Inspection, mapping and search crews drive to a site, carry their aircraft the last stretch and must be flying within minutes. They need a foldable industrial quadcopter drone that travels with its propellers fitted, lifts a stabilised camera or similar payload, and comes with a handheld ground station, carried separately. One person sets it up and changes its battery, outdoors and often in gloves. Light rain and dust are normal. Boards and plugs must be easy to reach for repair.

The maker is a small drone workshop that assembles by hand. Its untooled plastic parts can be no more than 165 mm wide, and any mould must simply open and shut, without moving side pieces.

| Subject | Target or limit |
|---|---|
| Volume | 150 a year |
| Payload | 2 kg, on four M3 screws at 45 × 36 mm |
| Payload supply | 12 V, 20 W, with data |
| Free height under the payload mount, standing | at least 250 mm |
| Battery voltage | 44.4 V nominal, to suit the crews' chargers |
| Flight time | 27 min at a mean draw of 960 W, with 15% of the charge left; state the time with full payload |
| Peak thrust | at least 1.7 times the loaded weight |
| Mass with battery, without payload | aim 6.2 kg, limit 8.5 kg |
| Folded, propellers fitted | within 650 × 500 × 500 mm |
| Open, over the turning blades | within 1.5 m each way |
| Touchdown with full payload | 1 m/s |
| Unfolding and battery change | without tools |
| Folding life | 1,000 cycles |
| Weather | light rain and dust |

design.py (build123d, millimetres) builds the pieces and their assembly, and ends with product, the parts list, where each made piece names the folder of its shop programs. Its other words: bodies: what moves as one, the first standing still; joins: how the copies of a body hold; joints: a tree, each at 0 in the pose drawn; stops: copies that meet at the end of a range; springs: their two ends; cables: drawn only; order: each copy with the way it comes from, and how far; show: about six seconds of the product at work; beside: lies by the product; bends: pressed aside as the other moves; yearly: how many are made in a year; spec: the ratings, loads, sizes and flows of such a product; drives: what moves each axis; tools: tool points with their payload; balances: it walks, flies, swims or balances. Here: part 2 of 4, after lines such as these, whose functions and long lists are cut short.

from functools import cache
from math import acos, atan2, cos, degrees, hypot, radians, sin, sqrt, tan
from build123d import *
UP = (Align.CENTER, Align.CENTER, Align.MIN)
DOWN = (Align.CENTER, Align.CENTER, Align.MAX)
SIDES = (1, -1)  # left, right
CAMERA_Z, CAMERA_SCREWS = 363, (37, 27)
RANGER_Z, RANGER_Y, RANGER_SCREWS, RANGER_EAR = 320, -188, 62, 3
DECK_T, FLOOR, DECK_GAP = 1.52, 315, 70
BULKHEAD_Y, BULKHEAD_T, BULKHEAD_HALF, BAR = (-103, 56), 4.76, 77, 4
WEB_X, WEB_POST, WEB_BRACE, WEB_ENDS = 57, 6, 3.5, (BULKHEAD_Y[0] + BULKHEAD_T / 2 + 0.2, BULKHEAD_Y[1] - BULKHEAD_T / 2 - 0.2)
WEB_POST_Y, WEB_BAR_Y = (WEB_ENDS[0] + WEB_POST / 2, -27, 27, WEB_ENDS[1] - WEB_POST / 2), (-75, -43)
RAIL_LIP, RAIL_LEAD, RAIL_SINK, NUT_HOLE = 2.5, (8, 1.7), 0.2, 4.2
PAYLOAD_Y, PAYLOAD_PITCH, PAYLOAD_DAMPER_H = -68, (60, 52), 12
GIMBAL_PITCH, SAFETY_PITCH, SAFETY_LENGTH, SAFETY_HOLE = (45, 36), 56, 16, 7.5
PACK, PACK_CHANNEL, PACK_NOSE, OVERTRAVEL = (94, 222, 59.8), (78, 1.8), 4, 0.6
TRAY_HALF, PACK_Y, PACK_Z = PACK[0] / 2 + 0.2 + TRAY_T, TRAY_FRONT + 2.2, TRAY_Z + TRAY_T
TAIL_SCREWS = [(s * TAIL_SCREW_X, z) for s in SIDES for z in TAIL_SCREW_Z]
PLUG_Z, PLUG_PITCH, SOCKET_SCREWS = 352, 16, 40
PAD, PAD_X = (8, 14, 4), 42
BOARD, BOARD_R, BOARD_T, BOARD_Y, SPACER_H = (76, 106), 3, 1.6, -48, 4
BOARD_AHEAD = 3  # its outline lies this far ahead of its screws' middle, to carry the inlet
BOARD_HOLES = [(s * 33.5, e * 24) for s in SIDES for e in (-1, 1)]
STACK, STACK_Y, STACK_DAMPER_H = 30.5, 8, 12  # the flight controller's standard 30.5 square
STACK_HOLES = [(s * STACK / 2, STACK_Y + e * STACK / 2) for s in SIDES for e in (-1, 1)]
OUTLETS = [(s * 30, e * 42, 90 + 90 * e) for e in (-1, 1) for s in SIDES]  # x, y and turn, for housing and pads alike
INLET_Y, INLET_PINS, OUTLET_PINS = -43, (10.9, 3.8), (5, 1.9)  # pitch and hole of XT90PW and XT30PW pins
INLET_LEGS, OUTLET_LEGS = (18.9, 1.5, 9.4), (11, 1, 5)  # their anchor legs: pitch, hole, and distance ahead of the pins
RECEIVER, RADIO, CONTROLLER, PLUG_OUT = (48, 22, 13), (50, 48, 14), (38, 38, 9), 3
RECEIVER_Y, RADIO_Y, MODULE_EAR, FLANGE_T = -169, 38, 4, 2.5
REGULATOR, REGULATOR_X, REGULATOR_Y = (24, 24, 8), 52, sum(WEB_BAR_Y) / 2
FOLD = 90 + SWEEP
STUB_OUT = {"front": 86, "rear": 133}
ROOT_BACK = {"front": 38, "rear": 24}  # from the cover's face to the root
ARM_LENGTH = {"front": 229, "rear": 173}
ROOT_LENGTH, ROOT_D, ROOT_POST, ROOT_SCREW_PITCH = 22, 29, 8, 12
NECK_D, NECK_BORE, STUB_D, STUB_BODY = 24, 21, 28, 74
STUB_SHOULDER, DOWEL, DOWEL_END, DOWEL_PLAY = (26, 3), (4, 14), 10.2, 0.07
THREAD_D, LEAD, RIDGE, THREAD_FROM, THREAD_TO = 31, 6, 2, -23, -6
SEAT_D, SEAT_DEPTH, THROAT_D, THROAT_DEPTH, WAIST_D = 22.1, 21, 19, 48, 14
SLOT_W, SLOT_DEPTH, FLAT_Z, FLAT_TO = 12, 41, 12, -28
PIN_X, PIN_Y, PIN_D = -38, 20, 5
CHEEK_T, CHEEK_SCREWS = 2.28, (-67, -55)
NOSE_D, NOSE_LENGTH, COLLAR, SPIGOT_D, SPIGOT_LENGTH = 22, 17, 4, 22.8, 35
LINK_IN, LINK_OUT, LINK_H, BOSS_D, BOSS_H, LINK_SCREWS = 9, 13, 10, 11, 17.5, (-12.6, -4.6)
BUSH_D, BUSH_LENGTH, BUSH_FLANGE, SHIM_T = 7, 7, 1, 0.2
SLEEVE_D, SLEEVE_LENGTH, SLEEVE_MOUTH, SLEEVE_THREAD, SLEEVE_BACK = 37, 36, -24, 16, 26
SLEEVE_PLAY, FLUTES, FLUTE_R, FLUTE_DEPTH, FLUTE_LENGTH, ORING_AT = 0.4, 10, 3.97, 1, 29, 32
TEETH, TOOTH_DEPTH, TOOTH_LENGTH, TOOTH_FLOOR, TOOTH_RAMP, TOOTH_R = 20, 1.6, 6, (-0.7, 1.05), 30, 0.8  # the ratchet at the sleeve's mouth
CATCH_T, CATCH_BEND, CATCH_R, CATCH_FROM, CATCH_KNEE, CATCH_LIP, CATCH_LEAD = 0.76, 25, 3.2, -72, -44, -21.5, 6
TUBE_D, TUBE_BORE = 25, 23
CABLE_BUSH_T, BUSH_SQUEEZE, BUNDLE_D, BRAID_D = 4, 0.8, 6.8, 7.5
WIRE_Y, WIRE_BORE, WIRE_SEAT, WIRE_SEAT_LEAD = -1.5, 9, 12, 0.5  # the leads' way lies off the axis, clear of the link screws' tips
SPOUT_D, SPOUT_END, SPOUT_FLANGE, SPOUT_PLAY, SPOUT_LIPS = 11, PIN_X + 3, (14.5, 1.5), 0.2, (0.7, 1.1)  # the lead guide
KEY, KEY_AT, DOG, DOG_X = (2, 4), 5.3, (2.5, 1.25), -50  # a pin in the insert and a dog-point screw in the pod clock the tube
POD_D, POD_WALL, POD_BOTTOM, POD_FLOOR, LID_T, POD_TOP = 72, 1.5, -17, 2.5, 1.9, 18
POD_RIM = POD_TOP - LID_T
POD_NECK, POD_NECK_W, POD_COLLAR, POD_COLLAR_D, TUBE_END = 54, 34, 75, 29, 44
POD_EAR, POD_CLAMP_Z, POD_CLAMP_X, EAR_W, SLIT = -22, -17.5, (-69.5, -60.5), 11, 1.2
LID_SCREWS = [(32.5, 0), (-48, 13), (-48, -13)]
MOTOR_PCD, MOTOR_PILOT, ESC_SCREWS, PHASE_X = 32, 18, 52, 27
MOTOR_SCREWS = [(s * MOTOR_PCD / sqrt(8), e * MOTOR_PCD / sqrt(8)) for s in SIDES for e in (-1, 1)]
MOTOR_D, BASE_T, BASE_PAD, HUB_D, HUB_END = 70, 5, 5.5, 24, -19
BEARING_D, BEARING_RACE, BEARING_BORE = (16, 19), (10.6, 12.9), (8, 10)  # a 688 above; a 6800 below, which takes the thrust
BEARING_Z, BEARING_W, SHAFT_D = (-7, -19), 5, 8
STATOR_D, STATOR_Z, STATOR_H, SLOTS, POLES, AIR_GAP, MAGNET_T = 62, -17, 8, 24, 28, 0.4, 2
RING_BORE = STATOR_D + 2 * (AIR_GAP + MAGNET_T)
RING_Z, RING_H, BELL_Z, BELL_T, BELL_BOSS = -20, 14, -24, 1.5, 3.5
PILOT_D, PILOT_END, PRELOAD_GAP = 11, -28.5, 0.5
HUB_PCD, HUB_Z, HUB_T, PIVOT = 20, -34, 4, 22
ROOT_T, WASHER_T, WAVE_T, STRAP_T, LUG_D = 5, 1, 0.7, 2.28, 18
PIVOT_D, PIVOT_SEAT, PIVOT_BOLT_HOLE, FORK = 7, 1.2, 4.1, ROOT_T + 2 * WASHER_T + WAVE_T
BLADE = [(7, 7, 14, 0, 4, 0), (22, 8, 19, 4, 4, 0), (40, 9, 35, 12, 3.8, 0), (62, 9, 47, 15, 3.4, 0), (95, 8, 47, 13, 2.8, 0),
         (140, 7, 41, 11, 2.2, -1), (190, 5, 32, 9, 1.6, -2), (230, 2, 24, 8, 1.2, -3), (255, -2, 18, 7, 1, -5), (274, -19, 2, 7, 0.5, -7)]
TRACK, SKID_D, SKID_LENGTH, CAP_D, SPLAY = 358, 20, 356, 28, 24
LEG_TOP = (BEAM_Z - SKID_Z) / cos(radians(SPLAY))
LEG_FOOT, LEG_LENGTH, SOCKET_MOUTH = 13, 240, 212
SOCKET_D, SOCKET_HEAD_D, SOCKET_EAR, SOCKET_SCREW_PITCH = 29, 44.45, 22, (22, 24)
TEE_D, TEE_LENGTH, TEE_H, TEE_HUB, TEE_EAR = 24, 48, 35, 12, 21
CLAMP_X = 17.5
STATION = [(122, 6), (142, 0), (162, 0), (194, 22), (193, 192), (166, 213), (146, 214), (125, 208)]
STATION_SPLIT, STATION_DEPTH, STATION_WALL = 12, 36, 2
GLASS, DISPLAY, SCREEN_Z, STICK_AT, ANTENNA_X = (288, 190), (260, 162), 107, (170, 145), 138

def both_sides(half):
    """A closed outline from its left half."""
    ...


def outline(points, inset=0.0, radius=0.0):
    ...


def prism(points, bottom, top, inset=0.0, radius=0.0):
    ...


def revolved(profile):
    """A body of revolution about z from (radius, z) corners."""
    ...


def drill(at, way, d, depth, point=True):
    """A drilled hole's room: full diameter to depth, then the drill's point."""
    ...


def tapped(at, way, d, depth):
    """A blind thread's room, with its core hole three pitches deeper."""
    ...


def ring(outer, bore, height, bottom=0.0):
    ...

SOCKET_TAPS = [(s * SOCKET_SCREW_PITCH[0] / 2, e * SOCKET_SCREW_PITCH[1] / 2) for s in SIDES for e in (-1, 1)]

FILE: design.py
def make_payload_plate():
    """Hangs on four dampers; if they tear, it drops onto the heads of two safety screws, which pass through it freely."""
    with BuildPart() as part:
        with BuildSketch():
            RectangleRounded(PAYLOAD_PITCH[0] + 12, SAFETY_PITCH + 16, 6)
            RectangleRounded(28, 34, 4, mode=Mode.SUBTRACT)
            with GridLocations(*PAYLOAD_PITCH, 2, 2):
                Circle(1.7, mode=Mode.SUBTRACT)
            with GridLocations(*GIMBAL_PITCH, 2, 2):  # press nuts on the gimbal's M3 pattern
                Circle(NUT_HOLE / 2, mode=Mode.SUBTRACT)
            with GridLocations(1, SAFETY_PITCH, 1, 2):
                Circle(SAFETY_HOLE / 2, mode=Mode.SUBTRACT)
        extrude(amount=DECK_T)
    return part.part


def make_distribution_board():
    plugs = [(Pos(0, INLET_Y), INLET_PINS, INLET_LEGS), *[(Pos(x, y) * Rot(0, 0, turn), OUTLET_PINS, OUTLET_LEGS) for x, y, turn in OUTLETS]]
    with BuildPart() as part:
        with BuildSketch():
            with Locations((0, -BOARD_AHEAD)):
                RectangleRounded(*BOARD, BOARD_R)
            with Locations(*BOARD_HOLES, *STACK_HOLES):
                Circle(1.6, mode=Mode.SUBTRACT)
            for place, pins, legs in plugs:
                for pitch, d, ahead in ((*pins, 0), legs):
                    with Locations(place * Pos(0, -ahead)), GridLocations(pitch, 1, 2, 1):
                        Circle(d / 2, mode=Mode.SUBTRACT)
        extrude(amount=BOARD_T)
    return part.part


# ======== Folds. Round pieces lie along z, which points outward along the arm; +x is the hinge's side
def helical_band(inner, outer, width, middle, turns):
    """A right-handed square thread's ridge or groove, whose middle crosses +x at that height."""
    with BuildPart() as turn:
        with BuildLine() as path:
            Helix(LEAD, LEAD, (inner + outer) / 2, center=(0, 0, middle))
        with BuildSketch(Plane.XZ):
            with Locations(((inner + outer) / 2, middle)):
                Rectangle(outer - inner, width)
        sweep(path=path.line, is_frenet=True)
    return [turn.part.moved(Pos(0, 0, k * LEAD)) for k in range(turns)]


RIDGE_AT = -27.5  # a ridge's middle crosses the hinge's side here


def stub_length(end):
    return STUB_OUT[end] + ROOT_BACK[end] + ROOT_LENGTH


def stub_profile(end):
    """Radius and height along the outside, from the threaded end inward."""
    r, neck, crest, face, back = STUB_D / 2, NECK_D / 2 - 0.03, THREAD_D / 2, -STUB_OUT[end], -stub_length(end)
    shoulder, seat = STUB_SHOULDER[0] / 2, back + ROOT_LENGTH
    return [(r - 0.5, 0), (r, -0.5), (r, THREAD_TO), (crest, THREAD_TO), (crest, THREAD_FROM), (r, THREAD_FROM), (r, -STUB_BODY), (neck, -STUB_BODY),
            (neck, face + 1.5), (crest, face + 1.5), (crest, face - 2), (neck, face - 2),
            (neck, seat + STUB_SHOULDER[1]), (shoulder, seat + STUB_SHOULDER[1]), (shoulder, seat), (neck, seat), (neck, back + 0.5), (neck - 0.5, back)]


def stub_slot():
    """The side opening for the arm's nose, link and wires, across y and along z."""
    seat, slot = SEAT_D / 2, SLOT_W / 2
    with BuildSketch() as sketch:
        add(outline(both_sides([(slot, -SLOT_DEPTH), (slot, -SEAT_DEPTH), (seat, -SEAT_DEPTH), (seat, 8)])))
        fillet([v for v in sketch.vertices() if v.Y < -SLOT_DEPTH + 1 or v.Y < 0 and abs(v.X) > seat - 1], 3.3)
    return sketch.sketch


def stub(end):
    back, cone = -stub_length(end), (NECK_BORE - WAIST_D) / 2 / tan(radians(59))
    bore = [(NECK_BORE / 2, back), (NECK_BORE / 2, -STUB_BODY), (WAIST_D / 2, -STUB_BODY + cone), (WAIST_D / 2, -THROAT_DEPTH), (THROAT_D / 2, -THROAT_DEPTH),
            (THROAT_D / 2, -SEAT_DEPTH), (SEAT_D / 2, -SEAT_DEPTH), (SEAT_D / 2, -0.3), (SEAT_D / 2 + 0.3, 0)]
    plain = [p for p in stub_profile(end) if not THREAD_FROM <= p[1] <= THREAD_TO]
    with BuildPart() as ridges:
        add(helical_band(STUB_D / 2 - 0.5, THREAD_D / 2, RIDGE, RIDGE_AT, 4))
        with Locations((0, 0, THREAD_FROM)):
            Box(40, 40, THREAD_TO - THREAD_FROM, align=UP, mode=Mode.INTERSECT)
    with BuildPart() as part:
        add(revolved(plain + bore))
        add(ridges.part)
        extrude(Plane.YZ * stub_slot(), THREAD_D, dir=(1, 0, 0), mode=Mode.SUBTRACT)
        with Locations(*[(0, s * (FLAT_Z + 2), (FLAT_TO - STUB_BODY) / 2) for s in SIDES]):  # flats for the cheeks
            Box(STUB_D, 4, FLAT_TO + STUB_BODY, mode=Mode.SUBTRACT)
        add([drill((0, 20, z), (0, -1, 0), 3, 40, False) for z in CHEEK_SCREWS], mode=Mode.SUBTRACT)
        # the root's dowel clocks and holds the stub, which is bonded against its shoulder, either way up
        add(drill((0, 20, back + ROOT_LENGTH / 2), (0, -1, 0), DOWEL[0] + DOWEL_PLAY, 40, False), mode=Mode.SUBTRACT)
    return part.part


def make_front_stub():
    return stub("front")


def make_rear_stub():
    return stub("rear")


def insert_profile():
    nose, collar, spigot, end = NOSE_D / 2, STUB_D / 2, SPIGOT_D / 2, COLLAR + SPIGOT_LENGTH
    return [(nose - 0.8, -NOSE_LENGTH), (nose, 0.8 - NOSE_LENGTH), (nose, 0), (collar, 0), (collar, COLLAR), (spigot, COLLAR), (spigot, end - 0.5), (spigot - 0.5, end)]


INSERT_BORE = 20


def make_arm_insert():
    cone = INSERT_BORE / 2 / tan(radians(59))
    bore = [(INSERT_BORE / 2, COLLAR + SPIGOT_LENGTH), (INSERT_BORE / 2, COLLAR), (0, COLLAR - cone), (0, -NOSE_LENGTH)]
    with BuildPart() as part:
        add(revolved(insert_profile() + bore))
        with Locations(Plane((WIRE_Y, 0, -NOSE_LENGTH), z_dir=(0, 0, -1))):  # the lead guide's seat
            CounterSinkHole(WIRE_SEAT / 2, WIRE_SEAT / 2 + WIRE_SEAT_LEAD, depth=NOSE_LENGTH + COLLAR, counter_sink_angle=90)
        with Locations((LINK_IN + 2, 0, 0)):  # flat for the link
            Box(4, NOSE_D, NOSE_LENGTH, align=DOWN, mode=Mode.SUBTRACT)
        add([drill((LINK_IN, 0, z), (-1, 0, 0), 3, 6, False) for z in LINK_SCREWS], mode=Mode.SUBTRACT)
        add(drill((SPIGOT_D / 2, 0, KEY_AT), (-1, 0, 0), KEY[0] + 0.02, 3, False), mode=Mode.SUBTRACT)
    return part.part


def make_lead_guide():
    """Smoothed, and bonded into the insert with epoxy. The leads slide in it; its spout carries them past nose and link and through the stub's slot"""
    spout, flange, shank, bore = SPOUT_D / 2, SPOUT_FLANGE[0] / 2, (WIRE_SEAT - SPOUT_PLAY) / 2, WIRE_BORE / 2
    face = -NOSE_LENGTH - SPOUT_FLANGE[1]
    with BuildPart() as part:
        add(revolved([(bore, SPOUT_END), (spout, SPOUT_END), (spout, face), (flange, face), (flange, -NOSE_LENGTH), (shank, -NOSE_LENGTH), (shank, COLLAR), (bore, COLLAR)]))
        for end, lip in zip((0, -1), SPOUT_LIPS):
            fillet(part.edges().group_by(Axis.Z)[end].sort_by(SortBy.RADIUS)[0], lip)
    return part.part


def about_pin(x, y, angle):
    """A point given from the hinge pin, turned about it."""
    a = radians(angle)
    return PIN_X + x * cos(a) - y * sin(a), PIN_Y + x * sin(a) + y * cos(a)


def touching(point, way):
    """Where a line from the point touches the link's boss."""
    x, y = point[0] - PIN_X, point[1] - PIN_Y
    return about_pin(BOSS_D / 2, 0, degrees(atan2(y, x) + way * acos(BOSS_D / 2 / hypot(x, y))))


def link_outline():
    """As it lies with the arm open. Its heel meets the stub when the arm is folded."""
    drop, knee = PIN_Y - STUB_D / 2, (-31, LINK_IN)
    back, heel = about_pin(-8, 2 - drop, -FOLD), about_pin(-8, -drop, -FOLD)
    with BuildSketch() as sketch:
        with BuildLine():
            Polyline(touching(knee, -1), knee, (-0.3, LINK_IN), (-0.3, LINK_OUT), (SLEEVE_MOUTH - 2.5, LINK_OUT), back, heel, touching(heel, 1))
            RadiusArc(touching(heel, 1), touching(knee, -1), -BOSS_D / 2)
        make_face()
        fillet([v for v in sketch.vertices() if -32 < v.X < -20], 3.3)
    return sketch.sketch


def make_hinge_link():
    with BuildPart() as part:
        extrude(link_outline(), LINK_H / 2, both=True)
        with Locations((PIN_X, PIN_Y)):
            Cylinder(BOSS_D / 2 - 0.3, BOSS_H)
            Cylinder(BUSH_D / 2, BOSS_H, mode=Mode.SUBTRACT)
        with Locations(*[Plane((x, LINK_OUT, 0), z_dir=(0, 1, 0)) for x in LINK_SCREWS]):
            CounterSinkHole(1.6, 3.36, depth=6, counter_sink_angle=90)
    return part.part


def cheek_outline():
    with BuildSketch() as sketch:
        add(outline([(-STUB_BODY + 1, -6), (-49, -6), (PIN_X + 9, PIN_Y + 1), (PIN_X + 1, PIN_Y + 9.5), (-STUB_BODY + 1, 12)], radius=3))
    return sketch.sketch


def make_hinge_cheek():
    with BuildPart() as part:
        extrude(cheek_outline(), CHEEK_T)
        with Locations(*[(x, 0) for x in CHEEK_SCREWS]):
            Cylinder(1.55, 3 * CHEEK_T, mode=Mode.SUBTRACT)
        with Locations((PIN_X, PIN_Y)):
            Cylinder(PIN_D / 2, 3 * CHEEK_T, mode=Mode.SUBTRACT)
    return part.part


def pin_profile():
    """From the head down. The shank ends inside the lower cheek, so that the lock nut on the M4 end sets the fold's friction."""
    r, shank = PIN_D / 2 - 0.02, 0.3 - 2 * (FLAT_Z + CHEEK_T)
    relief, tip = shank - 1.3, shank - 7
    return [(3.2, 1.8), (3.8, 1.2), (3.8, 0), (r, 0), (r, shank + 0.3), (r - 0.3, shank), (1.5, shank), (1.5, relief), (2, relief), (2, tip + 0.5), (1.5, tip)]


PIN_SLOT = (1.2, 1)  # for a screwdriver


def make_hinge_pin():
    profile = pin_profile()
    with BuildPart() as part:
        add(revolved([(0, profile[0][1]), *profile, (0, profile[-1][1])]))
        with Locations((0, 0, profile[0][1])):
            Box(10, *PIN_SLOT, align=DOWN, mode=Mode.SUBTRACT)
    return part.part


def bush_profile():
    r = BUSH_D / 2 + 0.015
    return [(r - 0.4, -BUSH_LENGTH), (r, 0.6 - BUSH_LENGTH), (r, 0), (5, 0), (5, BUSH_FLANGE)]


BUSH_BORE = 5.1


def make_hinge_bush():
    return revolved([*bush_profile(), (BUSH_BORE / 2, BUSH_FLANGE), (BUSH_BORE / 2, -BUSH_LENGTH)])


SLEEVE_LIP = COLLAR - SLEEVE_MOUTH
SLEEVE_GROOVE, ORING_GROOVE = RIDGE + 0.5, (27.5, 2)
# As the catch drops behind a tooth, the lip is on the collar and the groove's flank on the ridge, but for 0.05 that the anodising takes up
GROOVE_AT = RIDGE_AT - SLEEVE_MOUTH + (SLEEVE_GROOVE - RIDGE) / 2 - 0.05
TOOTH_ROOT = SLEEVE_D / 2 - TOOTH_DEPTH


def sleeve_profile():
    r = SLEEVE_D / 2
    return [(r - 0.6, 0), (r, 0.6), (r, SLEEVE_LENGTH - 5), (r - 2, SLEEVE_LENGTH - 4), (r - 2, SLEEVE_LENGTH - 1), (r - 3, SLEEVE_LENGTH)]


def tooth_gap():
    """The gap on top: its ramp lifts the catch as the sleeve is tightened, its square flank stops the sleeve from turning back."""
    (ramp, flank), rise = TOOTH_FLOOR, TOOTH_DEPTH + 0.2
    with BuildSketch() as sketch:
        add(outline([(flank, TOOTH_ROOT + rise), (flank, TOOTH_ROOT), (ramp, TOOTH_ROOT), (ramp - rise / tan(radians(TOOTH_RAMP)), TOOTH_ROOT + rise)]))
        fillet(sketch.vertices().group_by(Axis.Y)[0], TOOTH_R)
    return sketch.sketch


def make_lock_sleeve():
    """Its mouth is at z = 0; its lip pulls the insert's collar against the stub."""
    minor, major, lip = (STUB_D + SLEEVE_PLAY) / 2, (THREAD_D + SLEEVE_PLAY) / 2, TUBE_D / 2 + 0.15
    groove, a, b = ORING_GROOVE[0] / 2, ORING_AT + ORING_GROOVE[1] / 2, ORING_AT - ORING_GROOVE[1] / 2
    bore = [(lip, SLEEVE_LENGTH), (lip, a), (groove, a), (groove, b), (lip, b), (lip, SLEEVE_LIP), (major + 0.2, SLEEVE_LIP), (major + 0.2, SLEEVE_THREAD), (minor, SLEEVE_THREAD), (minor, 0)]
    with BuildPart() as part:
        add(revolved(sleeve_profile() + bore))
        for turn in helical_band(minor - 0.5, major, SLEEVE_GROOVE, GROOVE_AT, 4):
            add(turn, mode=Mode.SUBTRACT)
        with Locations((0, 0, SLEEVE_LENGTH)), PolarLocations(SLEEVE_D / 2 - FLUTE_DEPTH + FLUTE_R, FLUTES, 90):
            Cylinder(FLUTE_R, FLUTE_LENGTH, align=DOWN, mode=Mode.SUBTRACT)
        extrude(Sketch([gap.rotate(Axis.Z, 360 * k / TEETH) for gap in tooth_gap().faces() for k in range(TEETH)]), TOOTH_LENGTH, dir=(0, 0, 1), mode=Mode.SUBTRACT)
    return part.part


CATCH_RISE = TOOTH_ROOT + 0.4 - FLAT_Z - CHEEK_T
CATCH_RAMP = (CATCH_RISE - (2 * CATCH_R + CATCH_T) * (1 - cos(radians(CATCH_BEND)))) / sin(radians(CATCH_BEND))
CATCH_W, CATCH_TONGUE, CATCH_PRELOAD = 8, 2, 2


def make_sleeve_catch():
    """A joggled spring leaf; its turned-up tip climbs onto the sleeve, and its tongue locks the ratchet until a thumb lifts the tip."""
    a, middle = radians(CATCH_BEND), CATCH_R + CATCH_T / 2
    corner, high = middle * tan(a / 2), CATCH_RISE + CATCH_T / 2
    knee, lip, lead = CATCH_KNEE + corner, CATCH_LIP + corner, CATCH_LEAD + corner
    with BuildPart() as part:
        with BuildSketch(Plane.XZ):
            with BuildLine():
                FilletPolyline((CATCH_FROM, CATCH_T / 2), (knee, CATCH_T / 2), (knee + CATCH_RISE / tan(a), high), (lip, high), (lip + lead * cos(a), high + lead * sin(a)), radius=middle)
            trace(line_width=CATCH_T)
        extrude(amount=CATCH_W / 2, both=True)
        add(prism(catch_plan(0), -1, 10), mode=Mode.INTERSECT)
        with Locations(*[(x, 0) for x in CHEEK_SCREWS]):
            Cylinder(1.6, 3, mode=Mode.SUBTRACT)
    return part.part


def catch_plan(tip):
    half = [(CATCH_FROM, CATCH_W / 2), (CATCH_KNEE - 6, CATCH_W / 2), (SLEEVE_MOUTH - 3, CATCH_TONGUE / 2), (tip, CATCH_TONGUE / 2)]
    return [*half, *[(x, -y) for x, y in reversed(half)]]


def arm_tube(end):
    """Cut, notched and drilled in one jig, so that the motor's axis stands parallel to the hinge pin."""
    length = ARM_LENGTH[end] - TUBE_END - COLLAR
    with BuildPart() as part:
        add(ring(TUBE_D, TUBE_BORE, length))
        with BuildSketch(Plane.YZ):
            SlotCenterToCenter(2 * (KEY_AT - COLLAR), KEY[0] + 0.05, rotation=90)
        extrude(amount=TUBE_D, mode=Mode.SUBTRACT)
        with Locations((0, 0, length + TUBE_END + DOG_X)):
            Cylinder(DOG[0] / 2 + 0.025, 2 * TUBE_D, rotation=(90, 0, 0), mode=Mode.SUBTRACT)
    return part.part


def make_front_tube():
    return arm_tube("front")


def make_rear_tube():
    return arm_tube("rear")


def make_cable_bush():
    """Squeezed into the tube's end, it grips the arm's wires before they reach the speed controller"""
    return ring(TUBE_BORE + BUSH_SQUEEZE, BUNDLE_D, CABLE_BUSH_T)


def make_stub_bush():
    """Squeezed into the stub's throat against its shoulder, it grips the sleeved leads, so that the fold moves them only in the arm"""
    with BuildPart() as part:
        with BuildSketch():
            Circle((THROAT_D + BUSH_SQUEEZE) / 2)
            with Locations((WIRE_Y, 0)):
                Circle(BRAID_D / 2, mode=Mode.SUBTRACT)
        extrude(amount=CABLE_BUSH_T)
    return part.part


# ======== Motor pod
def pod_outline(neck=POD_NECK):
    with BuildSketch() as sketch:
        Circle(POD_D / 2)
        with Locations((-neck / 2, 0)):
            Rectangle(neck, POD_NECK_W)
        fillet([v for v in sketch.vertices() if -POD_D / 2 < v.X < 0], 6.5)
    return sketch.sketch


def pod_pocket():
    """The room for the speed controller"""
    with BuildSketch() as sketch:
        Circle(POD_D / 2 - POD_WALL)
        with Locations((-(TUBE_END - 2) / 2, 0)):
            Rectangle(TUBE_END - 2, POD_NECK_W - 2 * POD_WALL)
        with Locations(LID_SCREWS[0]):
            Circle(3.5, mode=Mode.SUBTRACT)
        fillet([v for v in sketch.vertices() if v.X < -TUBE_END + 3 or v.X > 32], 5)
    return sketch.sketch


def clamp_outline(d, ear, width=EAR_W, ears=(-1,)):
    """A round collar with clamp ears along y."""
    with BuildSketch() as sketch:
        Circle(d / 2)
        with Locations(*[(0, e * ear / 2) for e in ears]):
            Rectangle(width, ear)
        fillet([v for v in sketch.vertices() if abs(hypot(v.X, v.Y) - d / 2) < 0.01 and abs(abs(v.X) - width / 2) < 0.01], 5)
    return sketch.sketch


SAW_D = 40
POD_SAW = ((-POD_COLLAR - 24, -30), (-POD_NECK - 8, -30))  # the slitting saw's centre, in x and z
PHASE_SLOT = (16, 7)


def make_motor_pod():
    with BuildPart() as part:
        extrude(pod_outline().moved(Pos(0, 0, POD_BOTTOM)), POD_RIM - POD_BOTTOM)
        extrude(Plane.YZ.offset(-POD_COLLAR) * clamp_outline(POD_COLLAR_D, -POD_EAR), POD_COLLAR - POD_NECK, dir=(1, 0, 0))
        extrude(pod_pocket().moved(Pos(0, 0, POD_BOTTOM + POD_FLOOR)), 40, mode=Mode.SUBTRACT)
        add([drill((-POD_COLLAR, 0, 0), (1, 0, 0), TUBE_D, POD_COLLAR - TUBE_END, False), drill((-POD_COLLAR, 0, 0), (1, 0, 0), 20, 42, False)], mode=Mode.SUBTRACT)
        with BuildSketch(Plane.XZ):
            SlotCenterPoint(((POD_SAW[0][0] + POD_SAW[1][0]) / 2, POD_SAW[0][1]), POD_SAW[1], SAW_D)
        extrude(amount=SLIT / 2, both=True, mode=Mode.SUBTRACT)
        for x in POD_CLAMP_X:
            add([drill((x, 0, POD_CLAMP_Z), (0, 1, 0), 3.4, 12, False), drill((x, 0, POD_CLAMP_Z), (0, -1, 0), 3, 12, False)], mode=Mode.SUBTRACT)
            add(drill((x, EAR_W / 2, POD_CLAMP_Z), (0, 1, 0), 6.35, 10, False), mode=Mode.SUBTRACT)
        with BuildSketch(Plane.XY.offset(POD_BOTTOM)):
            Circle(MOTOR_PILOT / 2)
            with Locations(*MOTOR_SCREWS):
                Circle(1.7)
            with GridLocations(1, ESC_SCREWS, 1, 2):
                Circle(1.25)
            with Locations((-PHASE_X, 0)):
                SlotOverall(*PHASE_SLOT, rotation=90)
        extrude(amount=POD_FLOOR, mode=Mode.SUBTRACT)
        add([tapped((x, y, POD_RIM), (0, 0, -1), 2.5, 5) for x, y in LID_SCREWS], mode=Mode.SUBTRACT)
        add(drill((DOG_X, 0, POD_RIM), (0, 0, -1), 4, 6, False), mode=Mode.SUBTRACT)
    return part.part

LID_RING, SMA_HOLE = 36, 6.5


def lid_vents():
    with BuildSketch() as sketch:
        with PolarLocations(24, 5, -40, 100), Locations(Rot(0, 0, 25)):
            SlotOverall(8, 2.2)
        with PolarLocations(25, 5, 140, 100), Locations(Rot(0, 0, 25)):
            SlotOverall(8, 2.2)
    return sketch.sketch


def make_pod_lid():
    with BuildPart() as part:
        extrude(pod_outline(), LID_T)
        extrude(lid_vents(), LID_T, mode=Mode.SUBTRACT)
        Cylinder(SMA_HOLE / 2, 3 * LID_T, mode=Mode.SUBTRACT)
        add(ring(LID_RING + 0.16, LID_RING - 0.16, 1, LID_T - 0.3), mode=Mode.SUBTRACT)
        with Locations(*[(x, y, LID_T) for x, y in LID_SCREWS]):
            CounterSinkHole(1.45, 2.8, counter_sink_angle=90)
    return part.part


def make_lid_mesh():
    """Sheds rain under the lid's slots; its notch clears the pod's outer screw post"""
    with BuildPart() as part:
        add(ring(62, LID_RING, 0.2, -0.2))
        with Locations(LID_SCREWS[0]):
            Cylinder(3.7, 1, mode=Mode.SUBTRACT)
    return part.part


# ======== Motor and propeller, from the pod's underside
BASE_RECESS, BASE_VENTS = (20, 33.5, 3.5), (6, 9.5)


def base_profile():
    """The outside, from the hub's end up to the pilot."""
    hub, rim, seat, pilot, pad = HUB_D / 2 - 0.03, MOTOR_D / 2, STATOR_Z + STATOR_H, MOTOR_PILOT / 2 - 0.03, MOTOR_PCD / 2 + 3
    return [(hub - 0.5, HUB_END), (hub, HUB_END + 0.5), (hub, seat), (hub + 1.5, seat), (hub + 1.5, -BASE_PAD), (pad, -BASE_PAD), (pad, -BASE_T), (rim - 0.8, -BASE_T), (rim, 0.8 - BASE_T),
            (rim, -0.8), (rim - 0.8, 0), (pilot, 0), (pilot, 1.2), (pilot - 0.3, 1.5)]


# Each bearing is tight on one ring only, and is pressed by that ring: the upper one in the base (N7), the lower one on the shaft, whose outer ring is bonded in an H7 seat
BASE_WAIST, BEARING_SEATS = 14, [(BEARING_D[0] - 0.01) / 2, (BEARING_D[1] + 0.02) / 2]


def make_motor_base():
    (small, large), upper, lower = BEARING_SEATS, BEARING_Z[0], BEARING_Z[1] + BEARING_W
    with BuildPart() as part:
        add(revolved([*base_profile(), (small, 1.5), (small, upper), (BASE_WAIST / 2, upper), (BASE_WAIST / 2, lower), (large, lower), (large, HUB_END)]))
        add(ring(2 * BASE_RECESS[1], 2 * BASE_RECESS[0], 4, -BASE_RECESS[2]), mode=Mode.SUBTRACT)
        with PolarLocations(PHASE_X, BASE_VENTS[0]):
            Cylinder(BASE_VENTS[1] / 2, 3 * BASE_T, mode=Mode.SUBTRACT)
        with Locations(*MOTOR_SCREWS):
            Cylinder(1.5, 2 * BASE_PAD, mode=Mode.SUBTRACT)
    return part.part


def make_stator():
    with BuildPart() as part:
        with BuildSketch(Plane.XY.offset(STATOR_Z)):
            Circle(STATOR_D / 2)
            Circle(STATOR_D / 2 - 1.2, mode=Mode.SUBTRACT)
            with PolarLocations(STATOR_D / 2, SLOTS, 180 / SLOTS):
                Rectangle(4, 1.8, mode=Mode.SUBTRACT)
            Circle(19)
            with PolarLocations(24.5, SLOTS):
                Rectangle(12, 2.4)
            Circle(HUB_D / 2, mode=Mode.SUBTRACT)
        extrude(amount=STATOR_H)
    return part.part


def make_winding():
    """Twenty-four coils, and the ring of wires that links them."""
    with BuildPart() as part:
        with PolarLocations(24.6, SLOTS), Locations((0, 0, STATOR_Z + STATOR_H / 2)):
            Box(9.6, 4.8, STATOR_H + 4)
            Box(9.6, 2.4, STATOR_H, mode=Mode.SUBTRACT)
        add(ring(42, 39, 1.5, STATOR_Z + STATOR_H + 0.3))
    return part.part


def make_flux_ring():
    return ring(MOTOR_D, RING_BORE, RING_H, RING_Z)


def make_magnet_set():
    """Twenty-eight arc magnets on their spacing comb."""
    with BuildPart() as part:
        add(ring(RING_BORE - 0.02, STATOR_D + 2 * AIR_GAP, STATOR_H + 2, STATOR_Z - 1))
        with PolarLocations(RING_BORE / 2 - 1, POLES), Locations((0, 0, STATOR_Z - 0.4)):
            Box(5, 1.4, 12, align=UP, mode=Mode.SUBTRACT)
    return part.part


BELL_VENTS, BELL_BOSS_D = (6, 23.5, 15), 28
HUB_SCREWS = [(s * HUB_PCD / sqrt(8), e * HUB_PCD / sqrt(8)) for s in SIDES for e in (-1, 1)]


def bell_profile():
    """The outside, from the flux ring's spigot down to the propeller hub's pilot."""
    rim, spigot, pilot = MOTOR_D / 2, RING_BORE / 2 - 0.01, PILOT_D / 2 - 0.03
    return [(spigot - 0.3, RING_Z + 2), (spigot, RING_Z + 1.7), (spigot, RING_Z), (rim, RING_Z), (rim, BELL_Z + 2), (rim - 2, BELL_Z),
            (pilot, BELL_Z), (pilot, PILOT_END + 0.4), (pilot - 0.4, PILOT_END)]


def make_motor_bell():
    """With its shaft, flux ring and magnets it is balanced to G2.5 by epoxy putty inside the rim; the putty is left out"""
    inner, floor, boss = RING_BORE / 2 - 1.5, BELL_Z + BELL_T, BELL_Z + BELL_BOSS
    with BuildPart() as part:
        add(revolved([*bell_profile(), (SHAFT_D / 2, PILOT_END), (SHAFT_D / 2, boss), (BELL_BOSS_D / 2, boss), (BELL_BOSS_D / 2, floor), (inner, floor), (inner, RING_Z + 2)]))
        with PolarLocations(BELL_VENTS[1], BELL_VENTS[0]), Locations((0, 0, BELL_Z)):
            Cylinder(BELL_VENTS[2] / 2, 6, mode=Mode.SUBTRACT)
        with Locations(*[(x, y, BELL_Z) for x, y in HUB_SCREWS]):
            Cylinder(1.5, 10, mode=Mode.SUBTRACT)
    return part.part


SHAFT_TOP, SHAFT_END, SHAFT_TAP = BEARING_Z[0] + BEARING_W + PRELOAD_GAP, PILOT_END + 0.2, 8.5


def shaft_profile():
    """From the top: a g5 seat on which the upper bearing slides under its spring, a k5 seat for the lower one, the thrust collar, the press seat in the bell."""
    step, boss = BEARING_Z[0] - 0.25, BELL_Z + BELL_BOSS
    slip, tight, press = BEARING_BORE[0] / 2 - 0.005, BEARING_BORE[1] / 2 + 0.002, SHAFT_D / 2 + 0.015
    return [(slip - 0.3, SHAFT_TOP), (slip, SHAFT_TOP - 0.3), (slip, step), (tight - 0.3, step), (tight, step - 0.3), (tight, HUB_END), (6, HUB_END), (6, boss),
            (press, boss), (press, SHAFT_END + 0.4), (press - 0.4, SHAFT_END)]


def make_motor_shaft():
    with BuildPart() as part:
        add(revolved([(0, SHAFT_TOP), *shaft_profile(), (0, SHAFT_END)]))
        add([tapped((0, 0, z), (0, 0, e), 4, SHAFT_TAP) for z, e in ((SHAFT_TOP, -1), (SHAFT_END, 1))], mode=Mode.SUBTRACT)
    return part.part


def hub_outline():
    with BuildSketch() as sketch:
        Circle(BELL_BOSS_D / 2)
        SlotCenterToCenter(2 * PIVOT, 14, rotation=90)
        fillet([v for v in sketch.vertices() if abs(hypot(v.X, v.Y) - BELL_BOSS_D / 2) < 0.01 and abs(v.Y) > 5], 6.5)
    return sketch.sketch


HUB_COUNTERBORE = (6.35, 5.5)


def make_propeller_hub():
    with BuildPart() as part:
        extrude(hub_outline().moved(Pos(0, 0, HUB_Z)), HUB_T)
        with Locations((0, 0, HUB_Z)):
            Cylinder(BELL_BOSS_D / 2 - 0.3, BELL_Z - HUB_Z, align=UP)
            Cylinder(PILOT_D / 2, 20, mode=Mode.SUBTRACT)
            with GridLocations(1, 2 * PIVOT, 1, 2):
                Cylinder(PIVOT_BOLT_HOLE / 2, 20, mode=Mode.SUBTRACT)
                Cylinder(PIVOT_D / 2, PIVOT_SEAT, align=UP, mode=Mode.SUBTRACT)
            with Locations(*HUB_SCREWS):
                Cylinder(1.7, 20, mode=Mode.SUBTRACT)
                Cylinder(HUB_COUNTERBORE[0] / 2, HUB_COUNTERBORE[1], align=UP, mode=Mode.SUBTRACT)
    return part.part


def pivot_profile():
    r, length = PIVOT_D / 2 - 0.02, FORK + PIVOT_SEAT
    return [(r - 0.3, length), (r, length - 0.3), (r, 0)]


def make_blade_sleeve():
    """The blade turns on it. Seated in the hub and bolted tight between hub and strap, it makes them one fork"""
    profile, bore = pivot_profile(), PIVOT_BOLT_HOLE / 2
    return revolved([*profile, (bore, 0), (bore, profile[0][1])])


def make_hub_strap():
    """Its waist leaves the hub's screws free, so that the propeller goes on and off as one."""
    with BuildPart() as part:
        with BuildSketch():
            SlotCenterToCenter(2 * PIVOT, 7.5, rotation=90)
            with GridLocations(1, 2 * PIVOT, 1, 2):
                Circle(11)
                Circle(PIVOT_BOLT_HOLE / 2, mode=Mode.SUBTRACT)
        extrude(amount=STRAP_T)
    return part.part


@cache
def make_anticlockwise_blade():
    """Pivot at the origin, span along x, leading edge toward +y."""
    airfoil = [(0, 0), (0.08, 0.42), (0.3, 0.62), (0.7, 0.4), (1, 0), (0.7, -0.2), (0.3, -0.38), (0.08, -0.32)]
    with BuildPart() as part:
        sections = []
        for x, lead, chord, pitch, thick, droop in BLADE:
            a = radians(pitch)
            spots = [((0.35 - u) * chord, v * thick) for u, v in airfoil]
            points = [(x, lead - 0.35 * chord + p * cos(a) - q * sin(a), droop + p * sin(a) + q * cos(a)) for p, q in spots]
            sections.append(Wire([Edge.make_spline(points[4::-1], parameters=[0, 3, 7, 9.2, 10]), Edge.make_spline([points[0], *points[:3:-1]], parameters=[0, 0.8, 3, 7, 10])]))
        add(Solid.make_loft(sections))
        with BuildSketch():
            Circle(LUG_D / 2)
            with Locations((6, 0)):
                Rectangle(12, LUG_D)
        extrude(amount=ROOT_T / 2, both=True)
        Cylinder(PIVOT_D / 2 + 0.025, 2 * ROOT_T, mode=Mode.SUBTRACT)
    return part.part


def make_clockwise_blade():
    with BuildPart() as part:
        add(mirror(make_anticlockwise_blade(), Plane.XZ, mode=Mode.PRIVATE))
    return part.part


# ======== Landing gear; +x is outboard
SOCKET_EAR_H, SOCKET_HEAD, SOCKET_BORE, SOCKET_TAP = 14, 13, 23, 7
SOCKET_CLAMP_Z, SOCKET_SAW = SOCKET_MOUTH + 13, ((30, SOCKET_MOUTH - 24), (30, SOCKET_MOUTH + 24))
SOCKET_FACE = Pos(0, 0, LEG_TOP) * Rot(0, SPLAY, 0)
SOCKET_END = LEG_TOP + 10


def socket_profile():
    """As turned, from the mouth up; the ring near the mouth is then milled to the clamp's ears."""
    r, head, ears = SOCKET_D / 2, SOCKET_HEAD_D / 2, SOCKET_CLAMP_Z - SOCKET_EAR_H / 2
    return [(r - 0.5, SOCKET_MOUTH), (r, SOCKET_MOUTH + 0.5), (r, ears), (SOCKET_EAR, ears), (SOCKET_EAR, ears + SOCKET_EAR_H), (r, ears + SOCKET_EAR_H),
            (r, LEG_FOOT + LEG_LENGTH + 4), (r - 1, LEG_FOOT + LEG_LENGTH + 4), (r - 1, LEG_TOP - SOCKET_HEAD - 10), (head, LEG_TOP - SOCKET_HEAD + 2), (head, SOCKET_END)]


def make_leg_socket():
    seat, ears = LEG_FOOT + LEG_LENGTH, SOCKET_CLAMP_Z - SOCKET_EAR_H / 2
    with BuildPart() as waste:
        with Locations((0, 0, ears)):
            Cylinder(30, SOCKET_EAR_H, align=UP)
        extrude(clamp_outline(SOCKET_D + 0.4, 26).moved(Pos(0, 0, ears) * Rot(0, 0, 90)), SOCKET_EAR_H, mode=Mode.SUBTRACT)
    with BuildPart() as part:
        add(revolved([*socket_profile(), (SOCKET_BORE / 2, SOCKET_END), (SOCKET_BORE / 2, seat), (TUBE_D / 2, seat), (TUBE_D / 2, SOCKET_MOUTH + 0.5), (TUBE_D / 2 + 0.5, SOCKET_MOUTH)]))
        add(waste.part, mode=Mode.SUBTRACT)
        split(bisect_by=Plane(SOCKET_FACE), keep=Keep.BOTTOM)
        add([tapped((SOCKET_FACE * Pos(x, y, 0)).position, -Plane(SOCKET_FACE).z_dir, 3, SOCKET_TAP) for x, y in SOCKET_TAPS], mode=Mode.SUBTRACT)
        with BuildSketch(Plane.XZ):
            SlotCenterPoint((SOCKET_SAW[0][0], (SOCKET_SAW[0][1] + SOCKET_SAW[1][1]) / 2), SOCKET_SAW[1], SAW_D)
        extrude(amount=SLIT / 2, both=True, mode=Mode.SUBTRACT)
        add(clamp_holes(CLAMP_X, SOCKET_CLAMP_Z), mode=Mode.SUBTRACT)
    return part.part


def clamp_holes(x, z):
    """Spot face, clearance and thread of a clamp screw that goes in from -y."""
    return [drill((x, -EAR_W / 2, z), (0, -1, 0), 6.35, 12, False), drill((x, 0, z), (0, -1, 0), 3.4, 12, False), drill((x, 0, z), (0, 1, 0), 3, 12, False)]


def tee_hub_outline():
    """Seen along the skid: the hub widens from the skid's sleeve to the clamp's ears."""
    with BuildSketch() as sketch:
        Circle(TEE_D / 2)
        add(outline(both_sides([(TEE_D / 2 * cos(radians(25)), -TEE_D / 2 * sin(radians(25))), (TEE_EAR, 22), (TEE_EAR, TEE_H)])))
    return sketch.sketch


TEE_CLAMP_Z, TEE_SLIT_DEPTH = TEE_H - 5, 20


def make_skid_tee():
    with BuildPart() as hub:
        extrude(clamp_outline(SOCKET_D, TEE_EAR, ears=SIDES).moved(Pos(0, 0, TEE_HUB) * Rot(0, 0, 90)), TEE_H - TEE_HUB)
        with Locations((0, 0, TEE_HUB)):
            Box(2 * TEE_EAR, SOCKET_D, 30, align=DOWN)
        extrude(Plane.XZ * tee_hub_outline(), 20, both=True, mode=Mode.INTERSECT)
    with BuildPart() as part:
        add(hub.part)
        Cylinder(TEE_D / 2 - 0.3, TEE_LENGTH, rotation=(90, 0, 0))
        Cylinder(SKID_D / 2 + 0.05, TEE_LENGTH, rotation=(90, 0, 0), mode=Mode.SUBTRACT)
        with Locations((0, 0, LEG_FOOT)):
            Cylinder(TUBE_D / 2, TEE_H, align=UP, mode=Mode.SUBTRACT)
        with Locations((0, 0, TEE_H)):
            Box(3 * TEE_EAR, SLIT, TEE_SLIT_DEPTH, align=DOWN, mode=Mode.SUBTRACT)
        for s in SIDES:
            add(clamp_holes(s * CLAMP_X, TEE_CLAMP_Z), mode=Mode.SUBTRACT)
    return part.part


CAP_END, CAP_LENGTH = 3.5, 28


def make_skid_cap():
    """Pushed over the skid's end at z = 0; stretched by a twentieth."""
    r, bore, mouth = CAP_D / 2, SKID_D / 2 - 0.5, CAP_END - CAP_LENGTH
    return revolved([(0, CAP_END), (r - 1.2, CAP_END), (r - 0.2, CAP_END - 1), (r, -8), (r - 1, -9), (12, -9), (11.7, mouth), (bore + 0.8, mouth), (bore, mouth + 1.5), (bore, 0), (0, 0)])


def make_leg_tube():
    return ring(TUBE_D, TUBE_BORE, LEG_LENGTH)


def make_skid_tube():
    return ring(SKID_D, SKID_D - 2, SKID_LENGTH, -SKID_LENGTH / 2)


# ======== Bought units
SMA_D, SMA_LENGTH, SMA_RECESS, SMA_DEPTH = 6.35, 8.5, 2.2, 9  # 1/4-36, above the lid


def make_gnss_antenna():
    with BuildPart() as part:
        add(revolved([(0, 60), (11, 60), (12, 59), (12, 16), (11.6, 15.5), (12, 15), (12, 1), (11, 0), (5, 0), (5, SMA_RECESS), (SMA_D / 2, SMA_RECESS), (SMA_D / 2, SMA_DEPTH), (0, SMA_DEPTH)]))
    return part.part


def make_radio_antenna():
    with BuildPart() as part:
        add(revolved([(0, 65), (8, 65), (9, 64), (9, 11), (0, 11)]))
        with BuildSketch():
            RegularPolygon(13, 8)
        extrude(amount=11)
        chamfer(part.edges().group_by(Axis.Z)[0], 0.8)
        Cylinder(5, SMA_RECESS, align=UP, mode=Mode.SUBTRACT)
        Cylinder(SMA_D / 2, SMA_DEPTH, align=UP, mode=Mode.SUBTRACT)
    return part.part


def make_antenna_jack():
    """Right-angle SMA bulkhead jack, 1/4-36; its hexagon bears under the lid."""
    with BuildPart() as part:
        Cylinder(SMA_D / 2, LID_T + SMA_LENGTH, align=UP)
        with BuildSketch():
            RegularPolygon(5.5, 6)
        extrude(amount=-2)
        with Locations((0, 0, -2)):
            Box(6, 6, 6, align=DOWN)
        add(drill((0, 0, -5), (-1, 0, 0), 4, 10, False))
    return part.part


ESC, ESC_PLUG_Z, BULLET_D, BULLET_PITCH = (36, 36, 11), 8, 5.5, 14


def make_speed_controller():
    """Potted, on an aluminium plate that lies on the pod's floor. The arm's leads plug into it: a male and a female bullet, and a keyed signal plug"""
    with BuildPart() as part:
        with BuildSketch():
            RectangleRounded(ESC[0], ESC[1], 3)
        extrude(amount=ESC[2])
        add([drill((-ESC[0] / 2, e * BULLET_PITCH / 2, ESC_PLUG_Z), (-1, 0, 0), BULLET_D, PLUG_OUT, False) for e in (-1, 1)])
        add(plug_block(5, PLUG_OUT, 3).moved(Pos(-(ESC[0] + PLUG_OUT) / 2, 0, ESC_PLUG_Z - 0.5) * Rot(0, 0, 90)))
        with BuildSketch():
            SlotCenterToCenter(ESC_SCREWS, 8, rotation=90)
            with GridLocations(1, ESC_SCREWS, 1, 2):
                Circle(1.4, mode=Mode.SUBTRACT)
        extrude(amount=FLANGE_T)
        with Locations(*MOTOR_SCREWS):
            Cylinder(3.3, 2.2, align=UP, mode=Mode.SUBTRACT)
    return part.part


# The live contacts lie sunk in the pack; the aircraft has the pins, inside a shroud. Depths are measured into the pack from its face
PIN_PLUG_D, CONTACT_D, CONTACT_DEPTH, PIN_DEPTH = 6, 8, (3, 16), 12
SHROUD, SHROUD_WALL, SHROUD_DEPTH, CONTACT_BOSS = (30.6, 14.6), 1.3, 13, (27, 11)
SIGNAL_D, SIGNAL_PITCH, SIGNAL_DEPTH = 1.5, 3.2, 3.2
PACK_FACE, SOCKET_BACK = BULKHEAD_Y[0] - BULKHEAD_T / 2 - PACK_Y, 10  # along the socket's z


def make_battery():
    """Its two runners slide under the upper rails. Its output stays off until the enable contact closes, in the last two millimetres before the latch drops."""
    face = Plane.XZ.shift_origin((0, 0, PLUG_Z - PACK_Z))
    with BuildPart() as part:
        with Locations((0, PACK[1] / 2, 0)):
            Box(*PACK, align=UP)
        chamfer(part.edges().filter_by(Axis.X).group_by(Axis.Z)[-1].sort_by(Axis.Y)[0], PACK_NOSE)
        fillet(part.edges().group_by(Axis.Z)[0], 2)
        with Locations((0, PACK[1] / 2, PACK[2])):
            Box(PACK_CHANNEL[0], PACK[1], PACK_CHANNEL[1], align=DOWN, mode=Mode.SUBTRACT)
        with BuildSketch(face):
            SlotOverall(SHROUD[0] + 1, SHROUD[1] + 1)
            SlotOverall(*CONTACT_BOSS, mode=Mode.SUBTRACT)
        extrude(amount=-SHROUD_DEPTH - 1, mode=Mode.SUBTRACT)
        with BuildSketch(face):  # the shroud's lead-in
            SlotOverall(SHROUD[0] + 3.4, SHROUD[1] + 3.4)
        with BuildSketch(face.offset(-1.2)):
            SlotOverall(SHROUD[0] + 1, SHROUD[1] + 1)
        loft(ruled=True, mode=Mode.SUBTRACT)
        for s in SIDES:
            x, z = s * PLUG_PITCH / 2, PLUG_Z - PACK_Z
            add([drill((x, 0, z), (0, 1, 0), PIN_PLUG_D + 0.8, CONTACT_DEPTH[0], False), drill((x, CONTACT_DEPTH[0], z), (0, 1, 0), CONTACT_D, CONTACT_DEPTH[1] - CONTACT_DEPTH[0], False)], mode=Mode.SUBTRACT)
        with BuildSketch(face):  # enable, and two for the gauge and thermistor's data
            with GridLocations(1, SIGNAL_PITCH, 1, 3):
                Circle(SIGNAL_D / 2 + 0.02)
        extrude(amount=-SIGNAL_DEPTH - 2, mode=Mode.SUBTRACT)
        add([drill((x, PACK[1], z - PACK_Z), (0, -1, 0), 4, 8, False) for x, z in TAIL_SCREWS], mode=Mode.SUBTRACT)
    return part.part


def make_socket_contact():
    """In the pack, whose face is at z = 0."""
    r, (mouth, end) = PIN_PLUG_D / 2 + 0.02, CONTACT_DEPTH
    return revolved([(r + 0.4, -mouth), (CONTACT_D / 2, -mouth), (CONTACT_D / 2, -end), (0, -end), (0, 2 - end), (r, 2 - end), (r, -mouth - 0.5)])


def make_battery_socket():
    """Its flange bears on the front bulkhead's front face at z = 0; +z points forward."""
    with BuildPart() as part:
        with BuildSketch():
            SlotOverall(SOCKET_SCREWS + 8, SHROUD[1] + 2)
            with GridLocations(SOCKET_SCREWS, 1, 2, 1):
                Circle(1.7, mode=Mode.SUBTRACT)
        extrude(amount=2.5)
        with BuildSketch(Plane.XY.offset(SOCKET_BACK)):
            SlotOverall(*SHROUD)
        extrude(amount=PACK_FACE - SHROUD_DEPTH - SOCKET_BACK)
        with BuildSketch(Plane.XY.offset(PACK_FACE)):
            SlotOverall(SHROUD[0] - 2 * SHROUD_WALL, SHROUD[1] - 2 * SHROUD_WALL)
        extrude(amount=-SHROUD_DEPTH, mode=Mode.SUBTRACT)
        with Locations((0, 0, PACK_FACE)), GridLocations(1, SIGNAL_PITCH, 1, 3):
            Cylinder(SIGNAL_D / 2, SIGNAL_DEPTH, align=DOWN)
        with GridLocations(PLUG_PITCH, 1, 2, 1):
            Cylinder(CONTACT_D / 2, 2 * SOCKET_BACK, mode=Mode.SUBTRACT)
    return part.part


def make_battery_pin():
    r, tip = PIN_PLUG_D / 2, PACK_FACE - PIN_DEPTH
    return revolved([(0, SOCKET_BACK), (CONTACT_D / 2, SOCKET_BACK), (CONTACT_D / 2, PACK_FACE), (r, PACK_FACE), (r, tip + 1), (r - 1, tip), (0, tip)])


def make_battery_pad():
    """Squeezed by a third, it keeps the tray's ear against the latch bolt"""
    return slab(*PAD[:2], 0, -PAD[2], 0)


def plug_block(width, length, height):
    with BuildPart() as part:
        Box(width, length, height, align=UP)
        chamfer(part.edges().filter_by(Axis.Y).group_by(Axis.Z)[-1].sort_by(Axis.X)[0], height / 4)  # the key
    return part.part


RECEIVER_JACKS, RADIO_JACKS, JACK_Z = 26, 40, 7


def module(size, plug, jacks, fins=0):
    """A cased module with two ears, a keyed plug and two coax jacks to the rear"""
    width, length, height = size
    x, end, plug_width = plug
    with BuildPart() as part:
        with BuildSketch():
            RectangleRounded(width, length - 2 * PLUG_OUT, 2)
        extrude(amount=height)
        if fins:
            with Locations((0, 0, height)), GridLocations(5, 1, fins, 1):
                Box(3, length - 14, 3, align=DOWN, mode=Mode.SUBTRACT)
        add(plug_block(plug_width, PLUG_OUT, 6).moved(Pos(x, end * (length - PLUG_OUT) / 2, JACK_Z)))
        add([drill((s * jacks / 2, length / 2, JACK_Z), (0, -1, 0), 4, PLUG_OUT, False) for s in SIDES])
        with BuildSketch():
            SlotCenterToCenter(width + 2 * MODULE_EAR, 8)
            with GridLocations(width + 2 * MODULE_EAR, 1, 2, 1):
                Circle(1.7, mode=Mode.SUBTRACT)
        extrude(amount=FLANGE_T)
    return part.part


def make_receiver():
    return module(RECEIVER, (4, 1, 10), RECEIVER_JACKS)


def make_radio():
    return module(RADIO, (6, -1, 30), RADIO_JACKS, fins=9)


def make_payload_regulator():
    """Potted; its two ears lie over the left web"""
    pitch = WEB_BAR_Y[1] - WEB_BAR_Y[0]
    with BuildPart() as part:
        with BuildSketch():
            RectangleRounded(*REGULATOR[:2], 2)
        extrude(amount=REGULATOR[2])
        with BuildSketch():
            with Locations((WEB_X - REGULATOR_X, 0)):
                SlotCenterToCenter(pitch, 8, rotation=90)
                with GridLocations(1, pitch, 1, 2):
                    Circle(1.7, mode=Mode.SUBTRACT)
        extrude(amount=FLANGE_T)
    return part.part


def make_flight_controller():
    """With a row of keyed plugs at the front and the rear"""
    width, length, height = CONTROLLER
    with BuildPart() as part:
        with BuildSketch():
            RectangleRounded(width, length, 3)
        extrude(amount=2)
        Box(width, length - 2 * PLUG_OUT, height, align=UP)
        with Locations((0, 0, 2)):
            add(plug_block(20, length, 6))
            with GridLocations(STACK + 6, STACK + 6, 2, 2):
                Box(13, 13, 10, align=UP, mode=Mode.SUBTRACT)
        with GridLocations(STACK, STACK, 2, 2):
            Cylinder(1.6, 6, mode=Mode.SUBTRACT)
    return part.part


OUTLET, INLET, PINS_IN = (10.2, 20, 5.2), (21, 36, 10), 3  # lying XT30 and XT90 pairs, mated; their pins stand near the closed end


def lying_plug(size):
    """Over its pins, with the wires toward -y; minus is on the key's side, -x, as the XT standard has it."""
    with BuildPart() as part:
        add(plug_block(*size).moved(Pos(0, PINS_IN - size[1] / 2)))
    return part.part


def make_controller_outlet():
    return lying_plug(OUTLET)


def make_power_inlet():
    return lying_plug(INLET)


def make_camera():
    """With its bezel; it looks along +z from the nose's face."""
    with BuildPart() as part:
        with BuildSketch():
            RectangleRounded(51, 42, 9)
        extrude(amount=8, taper=4)
        with BuildSketch(Plane.XY.offset(2)):
            RectangleRounded(46, 37, 7)
        extrude(amount=7, mode=Mode.SUBTRACT)
        with BuildSketch(Plane.XY.offset(2)):
            RectangleRounded(27, 27, 3)
        extrude(amount=7)
        add(revolved([(0, 9), (10.5, 9), (10.5, 18), (10, 19), (7.5, 19), (7.5, 17), (0, 17)]))
        Box(22, 22, 16, align=DOWN)
        with GridLocations(*CAMERA_SCREWS, 2, 2):
            Cylinder(1.25, 6, mode=Mode.SUBTRACT)
    return part.part


def make_camera_lens():
    with BuildPart() as part:
        with BuildSketch(Plane.XZ):
            with BuildLine():
                Polyline((0, 20), (0, 17), (7.5, 17), (7.5, 18))
                RadiusArc((7.5, 18), (0, 20), -15)
            make_face()
        revolve(axis=Axis.Z)
    return part.part


def make_range_finder():
    with BuildPart() as part:
        with BuildSketch():
            RectangleRounded(35, 17, 5)
        extrude(amount=12, taper=3)
        with BuildSketch(Plane.XY.offset(RANGER_EAR)):
            SlotCenterToCenter(RANGER_SCREWS, 9)
            with GridLocations(RANGER_SCREWS, 1, 2, 1):
                Circle(1.25, mode=Mode.SUBTRACT)
        extrude(amount=2)
        with BuildSketch(Plane.XY.offset(12)):  # its two windows
            with GridLocations(15.5, 1, 2, 1):
                RectangleRounded(14, 12, 3)
        extrude(amount=-1, mode=Mode.SUBTRACT)
        Box(32, 10, 8, align=DOWN)
    return part.part


def make_arming_button():
    return revolved([(0, 1.5), (6, 1.5), (6, 2), (8.5, 2), (9.5, 1), (9.5, 0), (8, 0), (8, -12), (5, -12), (5, -17), (0, -17)])


def make_data_socket():
    with BuildPart() as part:
        add(revolved([(0, 3), (3.8, 3), (3.8, 9), (5, 9), (5.5, 8.5), (5.5, 2.5), (9, 2), (10, 1), (10, 0), (6, 0), (6, -10), (0, -10)]))
        with PolarLocations(2, 4):
            Cylinder(0.5, 7.5, align=UP)
    return part.part


def make_payload_socket():
    """An M8 panel socket with the payload's 12 V, Ethernet for its video, and a serial line and trigger"""
    return revolved([(0, -6), (4, -6), (4, -2), (5.5, -2), (5.5, 0), (4, 0), (4, 10), (0, 10)])


def make_whip_antenna():
    return revolved([(0, 6), (2, 6), (2, -42), (1.2, -43), (0, -43)])


def spacer(d, height, depth):
    """A standoff or rubber damper with an M3 hole in each end."""
    with BuildPart() as part:
        Cylinder(d / 2, height, align=UP)
        Cylinder(1.5, depth, align=UP, mode=Mode.SUBTRACT)
        with Locations((0, 0, height)):
            Cylinder(1.5, depth, align=DOWN, mode=Mode.SUBTRACT)
    return part.part


# ======== Standard parts
def screw(kind, d, length):
    head, height, key = {"button": {2.5: (4.7, 1.4, 1.5), 3: (5.7, 1.65, 2), 4: (7.6, 2.2, 2.5)}, "cap": {3: (5.5, 3, 2.5)},
                         "countersunk": {2.5: (5.6, 0, 1.5), 3: (6.72, 0, 2)}, "tapping": {2.2: (4.2, 1.8, 1.5)}}[kind][d]
    r, big = d / 2, head / 2
    crown = {"button": [(r, 0), (big, 0), (big, 0.15 * height), (0.9 * big, 0.42 * height), (0.4 * big, height)],
             "cap": [(r, 0), (big, 0), (big, height - 0.3), (big - 0.25, height)],
             "countersunk": [(r, r - big), (big, 0)],
             "tapping": [(r, 0), (big, 0), (big, 1.05), (1.4, height)]}[kind]
    tip = [(0.2, -length), (r, 1.76 - length)] if kind == "tapping" else [(0.77 * r, -length), (r, 0.12 * d - length)]
    with BuildPart() as part:
        add(revolved([(0, -length), *tip, *crown, (0, height)]))
        with BuildSketch(Plane.XY.offset(height)):
            RegularPolygon(key / 2, 6, major_radius=False)
        extrude(amount=-0.35 * d, mode=Mode.SUBTRACT)
    return part.part


SHOULDER_THREAD = 6


def shoulder_screw(length):
    """A 5 mm shoulder with a low head and an M4 end."""
    tip = -length - SHOULDER_THREAD
    with BuildPart() as part:
        add(revolved([(0, tip), (2, tip), (2, -length), (2.5, -length), (2.5, 0), (4.5, 0), (4.5, 2.1), (4.1, 2.5), (0, 2.5)]))
        with BuildSketch(Plane.XY.offset(2.5)):
            RegularPolygon(1.5, 6, major_radius=False)
        extrude(amount=-2, mode=Mode.SUBTRACT)
    return part.part


def dowel(d, length):
    r, lead = d / 2, d / 10
    return revolved([(0, 0), (r - lead, 0), (r, lead), (r, length - lead), (r - lead, length), (0, length)])


DOG_THREAD = 2.75


def make_dog_screw():
    """M4 x 4; its dog begins at z = 0."""
    with BuildPart() as part:
        add(revolved([(0, -DOG[1]), (DOG[0] / 2, -DOG[1]), (DOG[0] / 2, 0), (2, 0.4), (2, DOG_THREAD), (0, DOG_THREAD)]))
        with BuildSketch(Plane.XY.offset(DOG_THREAD)):
            RegularPolygon(1, 6, major_radius=False)
        extrude(amount=-1.5, mode=Mode.SUBTRACT)
    return part.part


def nut(d, flats, height):
    with BuildPart() as part:
        with BuildSketch():
            RegularPolygon(flats / 2, 6, major_radius=False)
            Circle(d / 2, mode=Mode.SUBTRACT)
        extrude(amount=height)
    return part.part


def make_o_ring():
    with BuildPart() as part:
        Torus(13.25, 0.75)
    return part.part


def make_lock_nut():
    with BuildPart() as part:
        add(nut(4, 7, 3.2))
        add(revolved([(2, 3.2), (3.3, 3.2), (2.8, 5), (2, 5)]))
    return part.part


# ======== Ground station, a bought unit. Its pieces lie with the face toward +z and its top toward +y
STATION_KEYS = [(s * 161, y) for s in SIDES for y in (61, 73, 85)]
STATION_BUTTONS = [(s * 162, 111) for s in SIDES]
STATION_KNOBS = [(s * 155, 177) for s in SIDES]
STATION_LAMPS = [(s * 162, 31) for s in SIDES]
STATION_TOGGLES = [(s * x, y) for s in SIDES for x, y in ((158, 201), (178, 191))]
KEY_PANEL = [(188, 32), (148, 49), (148, 125), (149, 125), (149, 50), (188, 33)]
HUMP_SEAM = 35
STATION_AWAY = 380
STAND_AT, STAND_ANGLE, STAND_W = 140, 62, 150


def station_case(depths):
    """Lofted through (depth, inset) steps."""
    with BuildPart() as part:
        loft([outline(both_sides(STATION), inset).moved(Pos(0, 0, -depth)) for depth, inset in depths], ruled=True)
    return part.part


def make_station_front():
    with BuildPart() as part:
        add(station_case([(0, 4), (4, 0), (STATION_SPLIT, 0)]))
        with Locations(*[(s * STICK_AT[0], STICK_AT[1], 0) for s in SIDES]):
            Cone(22, 20.5, 3, align=UP)
            Cylinder(18.5, 10, mode=Mode.SUBTRACT)
        add(station_case([(STATION_WALL, 4.8), (4.8, STATION_WALL), (STATION_SPLIT, STATION_WALL)]), mode=Mode.SUBTRACT)
        with BuildSketch():
            with Locations((0, SCREEN_Z)):
                RectangleRounded(*GLASS, 4)
        extrude(amount=-1, mode=Mode.SUBTRACT)
        with Locations((0, SCREEN_Z)):
            Box(DISPLAY[0] + 1, DISPLAY[1] + 1, 10, mode=Mode.SUBTRACT)
        for s in SIDES:  # the crease round the keys' panel
            add(prism([(s * x, y) for x, y in KEY_PANEL], -0.5, 0), mode=Mode.SUBTRACT)
    return part.part


def make_station_back():
    hump = both_sides([(129, 120), (129, 220), (122, 226), (52, 226), (HUMP_SEAM, 218)])
    with BuildPart() as part:
        add(station_case([(STATION_SPLIT, 0), (STATION_DEPTH, 17)]))
        add(prism(hump, -STATION_DEPTH, -STATION_SPLIT))
        with Locations(*[(s * ANTENNA_X, 209, -STATION_SPLIT - 8) for s in SIDES]):
            Box(20, 16, 16)
        add(station_case([(STATION_SPLIT, STATION_WALL + 0.5), (STATION_DEPTH - STATION_WALL, 18)]), mode=Mode.SUBTRACT)
        add(prism(hump, STATION_WALL - STATION_DEPTH, -STATION_SPLIT - STATION_WALL, STATION_WALL), mode=Mode.SUBTRACT)
        with Locations(*[(s * HUMP_SEAM, 216, -STATION_SPLIT) for s in SIDES]):  # seams between the humps and the port cover
            Box(1, 14, 1.6, mode=Mode.SUBTRACT)
    return part.part


def make_station_glass():
    with BuildPart() as part:
        with BuildSketch(Plane.XY.offset(-1)):
            with Locations((0, SCREEN_Z)):
                RectangleRounded(GLASS[0] - 0.2, GLASS[1] - 0.2, 4)
                Rectangle(*DISPLAY, mode=Mode.SUBTRACT)
        extrude(amount=1.2)
    return part.part


def slab(width, length, top, bottom, y):
    with BuildPart() as part:
        with Locations((0, y, top)):
            Box(width, length, top - bottom, align=DOWN)
    return part.part
